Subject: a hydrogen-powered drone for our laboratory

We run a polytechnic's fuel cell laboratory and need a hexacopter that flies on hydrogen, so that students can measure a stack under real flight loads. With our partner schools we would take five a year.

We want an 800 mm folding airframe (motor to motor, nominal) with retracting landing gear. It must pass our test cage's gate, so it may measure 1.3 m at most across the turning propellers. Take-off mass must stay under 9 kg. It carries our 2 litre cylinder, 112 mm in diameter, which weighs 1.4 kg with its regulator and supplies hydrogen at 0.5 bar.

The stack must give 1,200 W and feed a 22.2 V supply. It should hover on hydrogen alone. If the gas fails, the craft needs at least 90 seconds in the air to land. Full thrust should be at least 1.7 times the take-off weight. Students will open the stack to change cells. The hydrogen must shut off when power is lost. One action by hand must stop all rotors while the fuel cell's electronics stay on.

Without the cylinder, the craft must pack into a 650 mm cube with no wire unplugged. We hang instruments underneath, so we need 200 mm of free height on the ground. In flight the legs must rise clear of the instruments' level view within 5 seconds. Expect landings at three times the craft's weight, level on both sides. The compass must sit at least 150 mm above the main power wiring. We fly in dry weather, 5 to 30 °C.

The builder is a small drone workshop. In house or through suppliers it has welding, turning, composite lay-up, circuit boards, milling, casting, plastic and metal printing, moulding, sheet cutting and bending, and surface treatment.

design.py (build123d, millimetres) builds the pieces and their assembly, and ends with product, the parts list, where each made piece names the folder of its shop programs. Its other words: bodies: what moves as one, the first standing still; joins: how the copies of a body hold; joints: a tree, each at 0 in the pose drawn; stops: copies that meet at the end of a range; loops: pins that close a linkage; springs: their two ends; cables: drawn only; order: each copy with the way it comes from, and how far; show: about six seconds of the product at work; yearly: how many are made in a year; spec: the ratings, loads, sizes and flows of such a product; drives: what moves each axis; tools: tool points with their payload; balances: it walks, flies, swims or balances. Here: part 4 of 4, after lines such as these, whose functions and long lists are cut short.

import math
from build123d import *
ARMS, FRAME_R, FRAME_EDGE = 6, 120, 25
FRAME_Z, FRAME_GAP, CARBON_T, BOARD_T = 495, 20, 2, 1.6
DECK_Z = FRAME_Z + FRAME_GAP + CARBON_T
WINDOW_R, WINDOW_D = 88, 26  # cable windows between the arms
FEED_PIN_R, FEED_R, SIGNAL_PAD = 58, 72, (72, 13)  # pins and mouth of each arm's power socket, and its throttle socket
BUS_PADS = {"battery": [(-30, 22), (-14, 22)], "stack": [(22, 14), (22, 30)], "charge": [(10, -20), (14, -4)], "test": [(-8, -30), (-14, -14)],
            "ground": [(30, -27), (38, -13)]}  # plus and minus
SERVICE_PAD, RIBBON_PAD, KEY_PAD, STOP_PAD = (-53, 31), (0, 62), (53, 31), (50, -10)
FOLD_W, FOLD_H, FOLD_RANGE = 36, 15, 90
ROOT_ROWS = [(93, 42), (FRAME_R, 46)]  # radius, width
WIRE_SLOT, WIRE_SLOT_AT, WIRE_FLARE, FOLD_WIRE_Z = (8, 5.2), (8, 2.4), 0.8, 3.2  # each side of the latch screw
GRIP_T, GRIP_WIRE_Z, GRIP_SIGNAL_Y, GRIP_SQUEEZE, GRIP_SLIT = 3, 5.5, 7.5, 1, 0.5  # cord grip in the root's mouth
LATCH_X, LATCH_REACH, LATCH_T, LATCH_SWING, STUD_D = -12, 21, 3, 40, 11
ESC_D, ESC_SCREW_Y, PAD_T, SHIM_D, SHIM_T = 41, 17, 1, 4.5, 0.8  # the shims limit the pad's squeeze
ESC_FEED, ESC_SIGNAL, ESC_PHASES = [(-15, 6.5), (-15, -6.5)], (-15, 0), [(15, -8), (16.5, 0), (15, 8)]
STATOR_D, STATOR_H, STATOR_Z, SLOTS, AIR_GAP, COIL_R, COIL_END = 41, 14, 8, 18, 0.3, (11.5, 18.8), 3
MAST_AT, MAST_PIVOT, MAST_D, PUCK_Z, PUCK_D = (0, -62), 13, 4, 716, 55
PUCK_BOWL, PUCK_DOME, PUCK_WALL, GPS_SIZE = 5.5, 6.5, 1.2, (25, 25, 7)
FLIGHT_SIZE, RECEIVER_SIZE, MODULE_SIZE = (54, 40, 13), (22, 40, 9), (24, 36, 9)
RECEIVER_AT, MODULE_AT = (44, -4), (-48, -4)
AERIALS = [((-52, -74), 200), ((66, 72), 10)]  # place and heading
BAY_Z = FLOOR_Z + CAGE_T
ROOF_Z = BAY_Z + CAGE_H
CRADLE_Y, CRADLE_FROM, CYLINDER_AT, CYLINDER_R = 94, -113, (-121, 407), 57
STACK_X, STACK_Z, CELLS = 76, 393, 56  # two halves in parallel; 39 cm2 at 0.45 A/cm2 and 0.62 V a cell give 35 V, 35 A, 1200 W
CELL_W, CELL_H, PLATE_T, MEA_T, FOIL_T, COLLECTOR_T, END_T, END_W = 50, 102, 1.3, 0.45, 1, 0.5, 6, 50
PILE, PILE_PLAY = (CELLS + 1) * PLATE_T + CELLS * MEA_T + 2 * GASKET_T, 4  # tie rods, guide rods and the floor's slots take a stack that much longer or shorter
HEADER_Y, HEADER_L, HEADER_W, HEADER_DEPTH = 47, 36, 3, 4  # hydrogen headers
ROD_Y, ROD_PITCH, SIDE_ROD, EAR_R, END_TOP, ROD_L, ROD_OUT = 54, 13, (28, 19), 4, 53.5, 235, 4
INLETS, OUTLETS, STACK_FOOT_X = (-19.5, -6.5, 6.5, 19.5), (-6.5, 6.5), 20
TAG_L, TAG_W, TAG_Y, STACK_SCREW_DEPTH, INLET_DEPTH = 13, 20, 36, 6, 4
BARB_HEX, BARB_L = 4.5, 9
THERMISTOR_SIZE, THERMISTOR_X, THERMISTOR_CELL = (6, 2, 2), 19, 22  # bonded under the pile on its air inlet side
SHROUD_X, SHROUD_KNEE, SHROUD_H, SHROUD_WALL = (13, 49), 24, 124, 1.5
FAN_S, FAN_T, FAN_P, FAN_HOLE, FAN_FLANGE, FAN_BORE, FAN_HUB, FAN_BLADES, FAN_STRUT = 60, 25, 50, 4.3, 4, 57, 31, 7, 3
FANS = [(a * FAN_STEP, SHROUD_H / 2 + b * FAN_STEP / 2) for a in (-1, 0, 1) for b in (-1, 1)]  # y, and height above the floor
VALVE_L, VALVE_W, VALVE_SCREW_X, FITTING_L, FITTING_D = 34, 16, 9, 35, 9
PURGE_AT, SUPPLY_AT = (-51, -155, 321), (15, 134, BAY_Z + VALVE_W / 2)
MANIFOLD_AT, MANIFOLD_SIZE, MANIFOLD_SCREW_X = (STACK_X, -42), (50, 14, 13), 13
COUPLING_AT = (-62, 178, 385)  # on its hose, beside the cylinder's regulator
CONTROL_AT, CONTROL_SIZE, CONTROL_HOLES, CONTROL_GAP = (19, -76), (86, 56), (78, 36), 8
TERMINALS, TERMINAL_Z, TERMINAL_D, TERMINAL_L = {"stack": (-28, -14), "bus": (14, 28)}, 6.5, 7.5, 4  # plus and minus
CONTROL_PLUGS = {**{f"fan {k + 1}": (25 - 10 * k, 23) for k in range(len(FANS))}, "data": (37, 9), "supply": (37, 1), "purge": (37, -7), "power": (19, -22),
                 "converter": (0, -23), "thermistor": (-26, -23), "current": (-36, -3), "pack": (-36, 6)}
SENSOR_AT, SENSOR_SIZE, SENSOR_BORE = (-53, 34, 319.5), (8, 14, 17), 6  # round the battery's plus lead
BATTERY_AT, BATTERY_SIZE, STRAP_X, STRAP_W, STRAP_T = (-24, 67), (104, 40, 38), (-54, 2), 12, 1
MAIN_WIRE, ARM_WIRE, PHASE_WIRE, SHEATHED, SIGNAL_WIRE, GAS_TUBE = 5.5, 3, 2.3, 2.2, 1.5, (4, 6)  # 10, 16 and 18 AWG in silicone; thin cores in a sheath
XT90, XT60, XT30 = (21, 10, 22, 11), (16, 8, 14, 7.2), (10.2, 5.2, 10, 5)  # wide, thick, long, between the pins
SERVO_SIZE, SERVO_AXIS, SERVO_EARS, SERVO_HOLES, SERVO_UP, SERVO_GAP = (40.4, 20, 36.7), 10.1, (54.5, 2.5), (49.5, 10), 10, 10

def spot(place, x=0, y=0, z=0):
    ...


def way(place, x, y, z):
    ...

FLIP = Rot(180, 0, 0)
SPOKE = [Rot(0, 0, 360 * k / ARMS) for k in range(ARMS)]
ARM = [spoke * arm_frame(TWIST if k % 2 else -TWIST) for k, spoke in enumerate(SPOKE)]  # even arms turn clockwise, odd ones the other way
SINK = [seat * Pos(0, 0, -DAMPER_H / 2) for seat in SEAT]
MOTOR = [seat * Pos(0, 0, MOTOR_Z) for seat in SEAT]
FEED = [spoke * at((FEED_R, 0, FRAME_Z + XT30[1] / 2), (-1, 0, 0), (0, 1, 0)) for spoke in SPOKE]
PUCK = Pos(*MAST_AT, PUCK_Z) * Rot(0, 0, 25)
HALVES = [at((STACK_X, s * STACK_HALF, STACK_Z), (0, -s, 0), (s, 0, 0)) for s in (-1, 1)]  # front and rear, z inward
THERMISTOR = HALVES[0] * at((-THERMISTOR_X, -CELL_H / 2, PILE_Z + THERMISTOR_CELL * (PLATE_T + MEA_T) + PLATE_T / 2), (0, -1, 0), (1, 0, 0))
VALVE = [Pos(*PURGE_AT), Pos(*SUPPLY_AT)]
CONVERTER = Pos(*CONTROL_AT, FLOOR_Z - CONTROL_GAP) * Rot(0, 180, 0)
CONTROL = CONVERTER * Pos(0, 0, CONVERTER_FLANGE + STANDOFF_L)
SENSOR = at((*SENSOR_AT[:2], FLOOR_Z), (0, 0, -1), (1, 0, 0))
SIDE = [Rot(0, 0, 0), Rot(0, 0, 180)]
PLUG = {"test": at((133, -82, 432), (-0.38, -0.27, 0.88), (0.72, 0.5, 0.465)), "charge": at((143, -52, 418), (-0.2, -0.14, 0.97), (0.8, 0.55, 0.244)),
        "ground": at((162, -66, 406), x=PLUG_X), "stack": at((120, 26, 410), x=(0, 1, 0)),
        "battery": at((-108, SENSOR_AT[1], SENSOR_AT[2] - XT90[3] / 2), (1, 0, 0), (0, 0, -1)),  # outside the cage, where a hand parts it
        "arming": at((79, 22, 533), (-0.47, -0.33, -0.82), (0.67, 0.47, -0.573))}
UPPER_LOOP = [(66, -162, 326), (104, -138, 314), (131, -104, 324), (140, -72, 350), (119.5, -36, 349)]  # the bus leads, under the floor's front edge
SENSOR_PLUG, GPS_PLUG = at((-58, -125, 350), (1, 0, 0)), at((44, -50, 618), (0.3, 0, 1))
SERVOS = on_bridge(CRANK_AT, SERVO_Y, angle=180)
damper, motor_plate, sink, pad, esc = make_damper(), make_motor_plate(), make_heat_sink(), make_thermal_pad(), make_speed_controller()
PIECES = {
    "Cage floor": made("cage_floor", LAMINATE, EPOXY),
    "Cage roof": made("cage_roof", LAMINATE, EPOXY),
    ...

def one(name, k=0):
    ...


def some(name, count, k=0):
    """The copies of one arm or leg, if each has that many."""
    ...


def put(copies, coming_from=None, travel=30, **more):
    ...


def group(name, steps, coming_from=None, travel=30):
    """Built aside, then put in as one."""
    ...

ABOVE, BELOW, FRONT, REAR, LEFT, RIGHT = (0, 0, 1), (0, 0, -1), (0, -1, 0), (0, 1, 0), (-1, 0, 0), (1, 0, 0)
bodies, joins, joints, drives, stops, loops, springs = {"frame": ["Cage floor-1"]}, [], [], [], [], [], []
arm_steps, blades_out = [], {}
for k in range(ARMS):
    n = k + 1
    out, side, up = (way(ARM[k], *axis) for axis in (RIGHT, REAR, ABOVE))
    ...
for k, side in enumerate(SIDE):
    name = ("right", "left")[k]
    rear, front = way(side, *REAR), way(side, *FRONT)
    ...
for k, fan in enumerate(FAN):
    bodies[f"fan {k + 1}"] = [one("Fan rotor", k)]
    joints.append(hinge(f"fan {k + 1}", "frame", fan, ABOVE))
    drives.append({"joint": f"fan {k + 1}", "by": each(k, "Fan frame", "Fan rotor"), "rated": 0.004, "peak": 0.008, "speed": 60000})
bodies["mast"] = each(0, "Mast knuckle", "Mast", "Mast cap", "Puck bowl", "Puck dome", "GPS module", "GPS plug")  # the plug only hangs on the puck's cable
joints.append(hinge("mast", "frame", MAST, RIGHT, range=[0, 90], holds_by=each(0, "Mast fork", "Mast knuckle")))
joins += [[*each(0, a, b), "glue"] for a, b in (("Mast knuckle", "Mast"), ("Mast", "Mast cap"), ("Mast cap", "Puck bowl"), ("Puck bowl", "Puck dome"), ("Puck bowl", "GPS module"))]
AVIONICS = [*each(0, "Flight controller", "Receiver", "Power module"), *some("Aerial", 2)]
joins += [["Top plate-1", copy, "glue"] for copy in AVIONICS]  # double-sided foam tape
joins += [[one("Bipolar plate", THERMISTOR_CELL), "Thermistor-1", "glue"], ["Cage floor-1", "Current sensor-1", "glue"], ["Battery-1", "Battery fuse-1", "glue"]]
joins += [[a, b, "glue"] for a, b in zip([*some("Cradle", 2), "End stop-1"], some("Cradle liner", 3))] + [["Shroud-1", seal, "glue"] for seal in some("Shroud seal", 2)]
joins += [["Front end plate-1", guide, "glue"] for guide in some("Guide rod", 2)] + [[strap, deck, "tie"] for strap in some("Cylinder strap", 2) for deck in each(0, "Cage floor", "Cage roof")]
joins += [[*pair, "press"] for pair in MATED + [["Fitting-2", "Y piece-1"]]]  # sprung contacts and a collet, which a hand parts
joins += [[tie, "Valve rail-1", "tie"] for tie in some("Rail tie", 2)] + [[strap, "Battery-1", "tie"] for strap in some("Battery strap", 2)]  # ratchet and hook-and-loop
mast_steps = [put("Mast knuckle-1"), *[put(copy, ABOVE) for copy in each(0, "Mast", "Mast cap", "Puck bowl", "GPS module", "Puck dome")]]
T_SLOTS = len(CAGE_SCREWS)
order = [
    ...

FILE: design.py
    put("Converter-1", BELOW), put(some("Stand-off", 4), BELOW), put("Control board-1", BELOW), put(some("Board screw", 4), BELOW), put("Current sensor-1", BELOW),
    *group("purge valve", [put("Valve-1"), put("Fitting-1", LEFT), put("Fitting-2", RIGHT), put("Y piece-1", RIGHT), put("Valve rail-1", BELOW), put(some("Purge valve screw", 2), BELOW),
                           put(some("Rail tie", 2), in_place="tied")], BELOW), put(some("Rail screw", 2), ABOVE),
    *group("supply valve", [put("Valve-2"), put("Fitting-3", LEFT), put("Fitting-4", RIGHT)], ABOVE), put(some("Supply valve screw", 2), BELOW),
    *[step for k in (0, 1) for step in group(f"cradle {k + 1}", [put(one("Cradle post", k)), put(one("Cradle", k), LEFT), put(one("Cradle liner", k), LEFT)], ABOVE)],
    *group("end stop", [put("End stop-1"), put("Cradle liner-3", FRONT)], ABOVE),
    *group("corner", [put("Corner post-1"), put("Corner web-1", LEFT)], ABOVE),
    *[put([one("Cage nut", i + k * T_SLOTS) for k in (0, 1) for i in slots], side, 8) for slots, side in (((0, 1), FRONT), ((2, 3), REAR), ((4, 5, 6), RIGHT))],
    put(some("Cage screw", T_SLOTS), BELOW, 80), put(["Power plug-1", "Power socket-4"], ABOVE, 120), put("Power socket-1", ABOVE, 100),
    *group("battery", [put("Battery-1"), put("Battery fuse-1", LEFT)], BELOW), put(some("Battery strap", 2), in_place="threaded"),
    *group("roof", [put("Cage roof-1"), put("Manifold-1", BELOW), put(some("Manifold screw", 2), ABOVE)], ABOVE), put(some("Cage screw", T_SLOTS, 1), ABOVE),
    put(some("Cylinder strap", 2), in_place="threaded"),
    *group("rotor frame", [
        put("Power board-1"), put(some("Arm socket", ARMS) + some("Pillar", ARMS), ABOVE), put(some("Pillar screw", ARMS), BELOW),
        *group("deck", [put("Top plate-1"), put("Mast fork-1", ABOVE), put(some("Fork screw", 2), BELOW), put(AVIONICS, ABOVE)], ABOVE),
        put(some("Pillar screw", ARMS, 1), ABOVE), *arm_steps], ABOVE),
    put(some("Foot bolt", ARMS), ABOVE, 50), *[put(one("Foot nut", k), path=[[0, 0, -12], way(spoke, 30, 0, 0)]) for k, spoke in enumerate(SPOKE)],
    *group("mast", mast_steps, ABOVE), put("Mast screw-1", RIGHT), put("Mast nut-1", LEFT, 10),
    put(["GPS plug-1", "Sensor plug-1", "Arming socket-1"], ABOVE, 15), put("Arming key-1", way(PLUG["arming"], *BELOW), 15),
    *group("test lead", [put("Power socket-3"), put("Plug cap-1", way(PLUG["test"], *BELOW), 15)], FRONT, 60),
    put("Power socket-5", RIGHT), put(some("Loop tie", 2), in_place="tied"), put("Gas coupling-1", REAR), put("Power socket-2", BELOW), put("Power plug-2", LEFT),
]


# ---- Wiring and gas lines

def lead(d, finish, corners, bodies=("frame",), change=0):
    """A cable along a line of corners, each rounded as widely as its legs allow. It lies on the second body from the corner given."""
    corners = [Vector(corner) for corner in corners]
    legs = [b - a for a, b in zip(corners, corners[1:])]
    bends = [0] + [math.tan(math.radians(a.get_angle(b)) / 2) + 0.001 for a, b in zip(legs, legs[1:])] + [0]
    radii = [leg.length / (a + b) for leg, a, b in zip(legs, bends, bends[1:])]
    reach = [0] + [bend * min(a, b) for bend, a, b in zip(bends[1:], radii, radii[1:])] + [0]
    through = []
    for i, leg in enumerate(legs):
        ahead = leg.normalized()
        for place in (corners[i] + ahead * reach[i], corners[i + 1] - ahead * reach[i + 1]):
            if not through or math.dist(place, through[-1][1]) > 0.5:
                through.append([bodies[0 if i < change else -1], [round(v, 4) for v in place], [round(v, 4) for v in ahead]])
    return {"d": d, "finish": finish, "through": through}


def leaving(place, x, y, z, reach, toward=(0, 0, 1)):
    """A terminal, and the first corner straight out from it."""
    return [spot(place, x, y, z), spot(place, *(Vector(x, y, z) + Vector(toward) * reach))]


def pin(plug, pole, reach, size=XT90):
    return leaving(plug, pole * size[3] / 2, 0, size[2] - 3, reach)


def shifted(corners, by):
    return [Vector(corner) + Vector(by) for corner in corners]


def ribbon(corners, finishes):
    """The wires of a small load, 26 AWG, side by side."""
    return [lead(1, finish, shifted(corners, [0.4 * (len(finishes) - 1 - 2 * k)] * 3)) for k, finish in enumerate(finishes)]


def twin(corners):
    return ribbon(corners, (RED, DARK))


RED, DARK, PALE, CLEAR_TUBE = "#e0391e rubber", "black rubber", "light grey plastic", "clear"
WORLD, POLES_OF = Pos(0, 0, 0), ((RED, 0, -1), (DARK, 1, 1))  # colour, pad, pin
UNDER_BOARD, SOCKET_Z, GAP_Z = FRAME_Z - BOARD_T, DECK_Z + FLIGHT_SIZE[2] / 2, FRAME_Z + FRAME_GAP / 2
ESC_TOP, TAG_X, TAG_Z = SHIM_T + BOARD_T, CELL_W / 2 + STACK_X + TAG_L / 2, STACK_Z - TAG_Y
SLACK = {ARM_WIRE: [(101, XT30[3] / 2, GRIP_WIRE_Z), (111, 5, 22), (127, 20, 2), (139, 16, 8)],  # a wave in the root stores the 11 mm of wire that the fold draws
         SHEATHED: [(102, GRIP_SIGNAL_Y, GRIP_WIRE_Z), (122, -3, 21), (132, 7, -4), (143, 8, 13)]}
FRONT_ROW, REAR_ROW = 3 - FLIGHT_SIZE[1] / 2, FLIGHT_SIZE[1] / 2 - 3


def bus_pad(name, pad, reach):
    return leaving(WORLD, *BUS_PADS[name][pad], UNDER_BOARD, reach, BELOW)


def terminal(name, pad, reach):
    return leaving(CONVERTER, TERMINALS[name][pad], -CONTROL_SIZE[1] / 2, TERMINAL_Z, reach, FRONT)


def control_plug(name, reach):
    return leaving(CONTROL, *CONTROL_PLUGS[name], BOARD_T, reach)


# Rails. Stack: 53 V open, 35 V at 35 A, to the converter alone.
#   Bus: 24.6 V and 50 A at most from the converter, 48 A in hover; the battery starts at 4.1 V a cell, and adds the rest in hover and in a 140 A peak.
#     The current sensor on its lead makes the control board turn the converter down at 2.7 A of charge, 1.2 C. A slow 100 A fuse sits at the pack. The battery's plug makes the bus dead.
#   Arm feeds: each from the bus through its switch and a 25 A fuse. Pulling the arming key opens all six switches and stops the rotors. So does the receiver's stop channel, by its own lead.
#   Outlets: charge, test and ground sockets, behind a 30 A fuse.
#   Control board: the bus at the converter's output, 2 A behind a 3 A fuse, for six fans, both valves and its logic.
#   Power module, behind a 5 A fuse: 5 V 3 A for flight controller, receiver and GPS; 6.8 V 6 A for the servos.
# Each motor: its speed controller (limited to 23 A), three phase leads; to that, two 16 AWG wires from an XT30 plug, and a plugged throttle lead.
# Servos: the power module's two outputs, which also pass the flight controller's signal. Fans: a four-wire plug each. Valves: the control board's two switches.
# Thermistors of stack and battery, and the current sensor: the control board, which reports by the data lead. GPS, receiver, the regulator's pressure sensor: the flight controller.
cables = []

for k, spoke in enumerate(SPOKE):
    carriers, over_board = ("frame", f"arm {k + 1}"), spoke * Pos(0, 0, FRAME_Z)
    feeds = [(ARM_WIRE, finish, pin(FEED[k] * FLIP, pole, 6, XT30), pole, XT30[3] / 2, 9.5, ESC_FEED[1 - pad]) for finish, pad, pole in POLES_OF]
    for d, finish, plugged, s, grip_y, y, end in feeds + [(SHEATHED, PALE, leaving(over_board, *SIGNAL_PAD, 2, 8, RIGHT), 1, GRIP_SIGNAL_Y, 5.6, ESC_SIGNAL)]:
        in_root = plugged + [spot(over_board, x, s * across, z) for x, across, z in [(ROOT_ROWS[0][0] - GRIP_T, grip_y, GRIP_WIRE_Z)] + SLACK[d]]
        lane = 0.6 * end[1]
        in_arm = [spot(ARM[k], *corner) for corner in ((-23, s * y, FOLD_WIRE_Z), (17, s * y, FOLD_WIRE_Z), (26, 0.9 * s * y, 0), (160, lane, 0), (197, lane, 0.4))]
        cables.append(lead(d, finish, in_root + in_arm + [spot(SINK[k], *end, ESC_TOP)], carriers, len(in_root) + 1))
    for pad, (x, y) in zip(ESC_PHASES, ((10.5, -10), (11.4, 9.1), (9.1, 11.4))):
        cables.append(lead(PHASE_WIRE, DARK, [spot(SINK[k], *pad, ESC_TOP)] + [spot(MOTOR[k], x, y, z) for z in (-5, STATOR_Z - COIL_END)], carriers[1:]))

for finish, pad, pole in POLES_OF:  # the main leads, 10 AWG
    riser, (_, y, z) = BUS_PADS["battery"][0][0] + 9 * pad, spot(PLUG["battery"], pole * XT90[3] / 2)
    cables += [lead(MAIN_WIRE, finish, corners) for corners in (
        [pin(PLUG["battery"], pole, 0)[0], (riser, y, z), (riser, y, z + 17), (riser, y, 454)] + bus_pad("battery", pad, 20)[::-1],
        pin(PLUG["battery"] * FLIP, pole, 20) + leaving(WORLD, BATTERY_AT[0] - BATTERY_SIZE[0] / 2, BATTERY_AT[1] + 1, z, 71, LEFT)[::-1],
        pin(PLUG["stack"], pole, 33) + shifted([(70, 25, 461.5)], (0, 6 * pole, 0)) + bus_pad("stack", pad, 31)[::-1],
        pin(PLUG["charge"], pole, 28) + shifted([(105, -32, 462), (60, -20, 462)], (3 * pole, 3 * pole, 0)) + bus_pad("charge", pad, 31)[::-1],
        pin(PLUG["test"], pole, 22) + shifted([(80, -74, 460), (40, -52, 463)], (2 * pole, 3 * pole, 0)) + bus_pad("test", pad, 30)[::-1],
        pin(PLUG["ground"], pole, 70) + shifted([(122, -72, 502), (96, -55, 508), (70, -40, 506)], (3.4 * pole, 5.8 * pole, 0))
        + leaving(WORLD, *BUS_PADS["ground"][pad], FRAME_Z + MAIN_WIRE / 2, 16, (0.8, -0.6, 0))[::-1],
        terminal("bus", pad, 16) + shifted([(10, -142, 311), (11, -196, 299)], (-3.3 * pole, 0, 0)) + shifted([(22, -190, 351)], (-pole, 3.5 * pole, -2 * pole))
        + shifted(UPPER_LOOP, (0, 0, -3 * pole)) + pin(PLUG["stack"] * FLIP, pole, 43 + 3 * pole)[::-1])]
LOWER_LOOP = [(108, -120, 303), (86, -158, 291), (46, -172, 294), (40, -138, 310)]
cables += [lead(MAIN_WIRE, RED, [(TAG_X + 3, -PILE - 1.5 * COLLECTOR_T - 2, TAG_Z - 4), (117, -107, 334)] + LOWER_LOOP + terminal("stack", 0, 16)[::-1]),
           lead(MAIN_WIRE, DARK, [(TAG_X, -COLLECTOR_T / 2, TAG_Z - 6), (TAG_X, -30, 342), (122, -68, 341), (131, -90, 329)] + shifted(LOWER_LOOP, (-4, -2, -6)) + terminal("stack", 1, 16)[::-1]),
           lead(ARM_WIRE + 1, RED, [(TAG_X, PILE + COLLECTOR_T / 2, TAG_Z + 4), (TAG_X + 2, 50, TAG_Z + 8), (111, 30, 385), (111, -30, 385), (TAG_X + 2, -50, TAG_Z + 8), (TAG_X, -PILE - COLLECTOR_T / 2, TAG_Z + 4)])]

for k, (y, z) in enumerate(FANS):  # from each fan's hub, down its outlet side and through the floor
    x, hub_z, board_z, drop = -24.5 - 2.4 * k, BAY_Z + z - 4, CONTROL.position.Z - BOARD_T, 13 + 3 * k
    cables += ribbon([(SHROUD_X[0] - FAN_T, y, hub_z), (x, y, hub_z), *[(x, -35, height) for height in (BAY_Z + 12, BAY_Z + 3, board_z - 6, board_z - drop)]]
                     + control_plug(f"fan {k + 1}", drop)[::-1], (RED, DARK, PALE))  # plus, minus, and the pair for speed and tacho
for k, side in enumerate(SIDE):
    x, y = (-40, 27) if k == 0 else (-42, -36)
    below_floor = [(x, y, 298), (10, 24, 298), (40, 52, 310)] if k == 0 else [(x, y, 314), (-50, -52, 310)]
    cables.append(lead(SHEATHED, DARK, leaving(Pos(*MODULE_AT, DECK_Z), 0, (1 - 2 * k) * MODULE_SIZE[1] / 2, 5, 14, (0, 1 - 2 * k, 0))
                       + [(-74, (1 - 2 * k) * 42, 524), (-74, (1 - 2 * k) * 42, 487), (x, y, 487), *below_floor] + leaving(SERVOS[k], SERVO_AXIS, 0, -22, 16, RIGHT)[::-1]))
for k, ((x, y), heading) in enumerate(AERIALS):
    foot = Pos(x, y, DECK_Z) * Rot(0, 0, heading)
    cables.append(lead(1.2, DARK, leaving(foot, -6, 0, 2, 10, LEFT) + ([(-20, -36, 519), (30, -36, 519)] if k == 0 else [])
                       + leaving(Pos(*RECEIVER_AT, DECK_Z), 0, (2 * k - 1) * RECEIVER_SIZE[1] / 2, 3, 8, (0, 2 * k - 1, 0))[::-1]))
for finish, pad, pole in POLES_OF:
    cables += [lead(SIGNAL_WIRE, finish, pin(PLUG["arming"], pole, 8, XT60) + shifted([(62, 30, 521), (76, 44, 522), (74, 42, 504)], (1.2 * pole, -1.2 * pole, 0))
                    + leaving(WORLD, KEY_PAD[0] + pole, KEY_PAD[1], FRAME_Z, 12)[::-1]),
               lead(1, ("#e8806e rubber", DARK)[pad], leaving(SENSOR_PLUG, 0, pole, 8, 30) + shifted([(12, -125, 358), (32, -125, 390), (46, -124, 440), (44, -112, 472), (6, -90, 484)], (3 * pole, 0, -pole))
                    + [(8 + pole, -88, 527), (18 + pole, -50, 527)] + leaving(WORLD, 16 + pole, FRONT_ROW, SOCKET_Z, 12, FRONT)[::-1])]
cables += [
    lead(1.2, RED, pin(PLUG["arming"] * FLIP, -1, 18, XT60) + pin(PLUG["arming"] * FLIP, 1, 18, XT60)[::-1]),
    lead(3, DARK, [spot(PUCK, GPS_SIZE[0] / 2, 0, -2)] + leaving(PUCK, PUCK_D / 2 - 2, 0, -2, 12, RIGHT) + [(50, -50, 684), (53, -50, 650), spot(GPS_PLUG, z=14)], ["mast"]),
    lead(3, DARK, leaving(GPS_PLUG, 0, 0, -14, 16, BELOW) + [(10, -46, 584), (-22, -46, 572), (-24, -46, 540)] + leaving(WORLD, -4, FRONT_ROW, SOCKET_Z, 26, FRONT)[::-1], ("mast", "frame"), 1),
    lead(SHEATHED, PALE, leaving(WORLD, 0, REAR_ROW, SOCKET_Z, 30, REAR) + [(0, WINDOW_R, SOCKET_Z), (0, WINDOW_R, GAP_Z + 2)] + leaving(WORLD, *RIBBON_PAD, FRAME_Z, 12)[::-1]),
    lead(SHEATHED, RED, leaving(Pos(*MODULE_AT, DECK_Z), -MODULE_SIZE[0] / 2, 10, 5, 16, LEFT) + [(-80, 40, 524), (-80, 40, GAP_Z + 2)] + leaving(WORLD, *SERVICE_PAD, FRAME_Z, 12)[::-1]),
    lead(SHEATHED, DARK, leaving(Pos(*MODULE_AT, DECK_Z), 7, MODULE_SIZE[1] / 2, 5, 20, REAR) + leaving(WORLD, -16, REAR_ROW, SOCKET_Z, 17, REAR)[::-1]),
    *twin(leaving(Pos(*RECEIVER_AT, DECK_Z), -6, RECEIVER_SIZE[1] / 2, 5, 14, REAR) + leaving(WORLD, 16, REAR_ROW, SOCKET_Z, 13, REAR)[::-1]),
    lead(SHEATHED, RED, leaving(Pos(*RECEIVER_AT, DECK_Z), RECEIVER_SIZE[0] / 2, -6, 5, 14, RIGHT) + [(69, -10, GAP_Z + 2)] + leaving(WORLD, *STOP_PAD, FRAME_Z, 12)[::-1]),  # stop channel
    lead(1, PALE, leaving(Pos(*RECEIVER_AT, DECK_Z), -3, RECEIVER_SIZE[1] / 2, 5, 17, REAR) + leaving(WORLD, 13, REAR_ROW, SOCKET_Z, 16, REAR)[::-1]),
    lead(SHEATHED, PALE, leaving(WORLD, -16, FRONT_ROW, SOCKET_Z, 12, FRONT) + [(-78, -48, SOCKET_Z), (-78, -48, 487), (-39, -43, 487), (-39, -43, 286)] + control_plug("data", 12)[::-1]),
    *twin(control_plug("supply", 8) + [(-31, -44, 292), (-31, -44, 338), (-48, -44, 338), (-48, 52, 338), (-20, 66, 338), (-20, 110, 338)] + leaving(VALVE[1], -10, -VALVE_W / 2, 0, 10, FRONT)[::-1]),
    *twin(control_plug("purge", 8) + [(-40, -112, 300)] + leaving(VALVE[0], -9, VALVE_W / 2, 2, 24, REAR)[::-1]),
    *twin(control_plug("thermistor", 8) + leaving(THERMISTOR, 0, 0, THERMISTOR_SIZE[2], 50)[::-1]),
    *twin(control_plug("power", 8) + [(4, -112, 290)] + leaving(CONVERTER, 5, -CONTROL_SIZE[1] / 2, TERMINAL_Z, 8, FRONT)[::-1]),
    lead(SHEATHED, PALE, control_plug("converter", 10) + [(21, -116, 288)] + leaving(CONVERTER, -2, -CONTROL_SIZE[1] / 2, TERMINAL_Z, 12, FRONT)[::-1]),
    lead(SHEATHED, PALE, control_plug("current", 14) + [(61, -48, 288), (20, -26, 292), (-30, 28, 288)] + leaving(SENSOR, SENSOR_SIZE[0] / 2, 4, 15.5, 17, RIGHT)[::-1]),
    *twin(control_plug("pack", 8) + [(55, -48, 293), (26, -26, 296), (20, 30, 292)] + leaving(WORLD, BATTERY_AT[0] + BATTERY_SIZE[0] / 2, BATTERY_AT[1] - 12, 298, 10, RIGHT)[::-1]),
]

MANIFOLD = Pos(*MANIFOLD_AT, ROOF_Z - MANIFOLD_SIZE[2] / 2 - 1)  # hydrogen: coupling, supply valve, manifold, stack, purge valve, vent
PORT = VALVE_L / 2 + FITTING_L
cables += [lead(GAS_TUBE[0], CLEAR_TUBE, leaving(HALVES[0], -x, END_TOP + BARB_L - 1, END_T / 2, 17.5, REAR) + [spot(MANIFOLD, x, -4)]) for x in INLETS]
cables += [lead(GAS_TUBE[0], CLEAR_TUBE, leaving(HALVES[0], -x, -HEADER_Y, 1 - BARB_L, 12, BELOW) + [(60 + x, -152 - x / 2, 338)] + leaving(VALVE[0], PORT + 8, -3.5 * x / OUTLETS[1], 0, 22, RIGHT)[::-1])
           for x in OUTLETS]
cables += [lead(GAS_TUBE[1], CLEAR_TUBE, leaving(Pos(*COUPLING_AT), 0, 0, 8, 8 + COUPLING_AT[2] - SUPPLY_AT[2], BELOW) + leaving(VALVE[1], 3 - PORT, 0, 0, 28, LEFT)[::-1]),
           lead(GAS_TUBE[1], CLEAR_TUBE, leaving(VALVE[1], PORT - 3, 0, 0, 28, RIGHT) + [(92, 134, 420), (STACK_X, 134, 471.5), spot(MANIFOLD, y=3)]),
           lead(GAS_TUBE[1], CLEAR_TUBE, leaving(VALVE[0], 3 - PORT, 0, 0, 36, LEFT) + [(-196, -152, 290), (-249, -152, 247)])]


def every(joint, value, count=ARMS):
    return {f"{joint} {k + 1}": value for k in range(count)}


def gear(angle):
    return {"right crank": angle, "left crank": angle}


product = {
    "name": "Hydrogen fuel cell hexacopter",
    "yearly": 5,
    "pieces": PIECES, "bodies": bodies, "joins": joins, "joints": joints, "stops": stops, "loops": loops, "springs": springs, "drives": drives,
    "cables": cables, "order": order, "balances": True,
    "tools": [{"on": "Cradle-1", "at": [CYLINDER_AT[0], 0, CYLINDER_AT[1]], "payload_kg": 1.4}],  # a 2 litre cylinder with its regulator
    "show": [{"move": every("latch", LATCH_SWING), "seconds": 0.2},
             {"move": every("arm", FOLD_RANGE), "seconds": 0.7},
             {"move": every("arm", 0), "seconds": 0.7},
             {"move": {**every("latch", 0), **blades_out}, "seconds": 0.6},
             {"move": every("holder", 90), "seconds": 0.3},
             {"move": {**every("rotor", 720), **every("fan", 720)}, "seconds": 0.8, "steady": True},
             {"move": {**every("rotor", 2160), **every("fan", 2160), **gear(180)}, "seconds": 1.7, "steady": True},
             {"move": {**every("rotor", 3240), **every("fan", 3240), **gear(0)}, "seconds": 1.3, "steady": True}],
    "spec": {"grams": 7200, "volts": 22.2, "watts": 1200,
             "flows": [{"of": "hydrogen", "bar": 0.5, "in": spot(HALVES[0], INLETS[0], END_TOP + BARB_L - 1, END_T / 2), "out": spot(HALVES[0], OUTLETS[0], -HEADER_Y, 1 - BARB_L)}]},
}
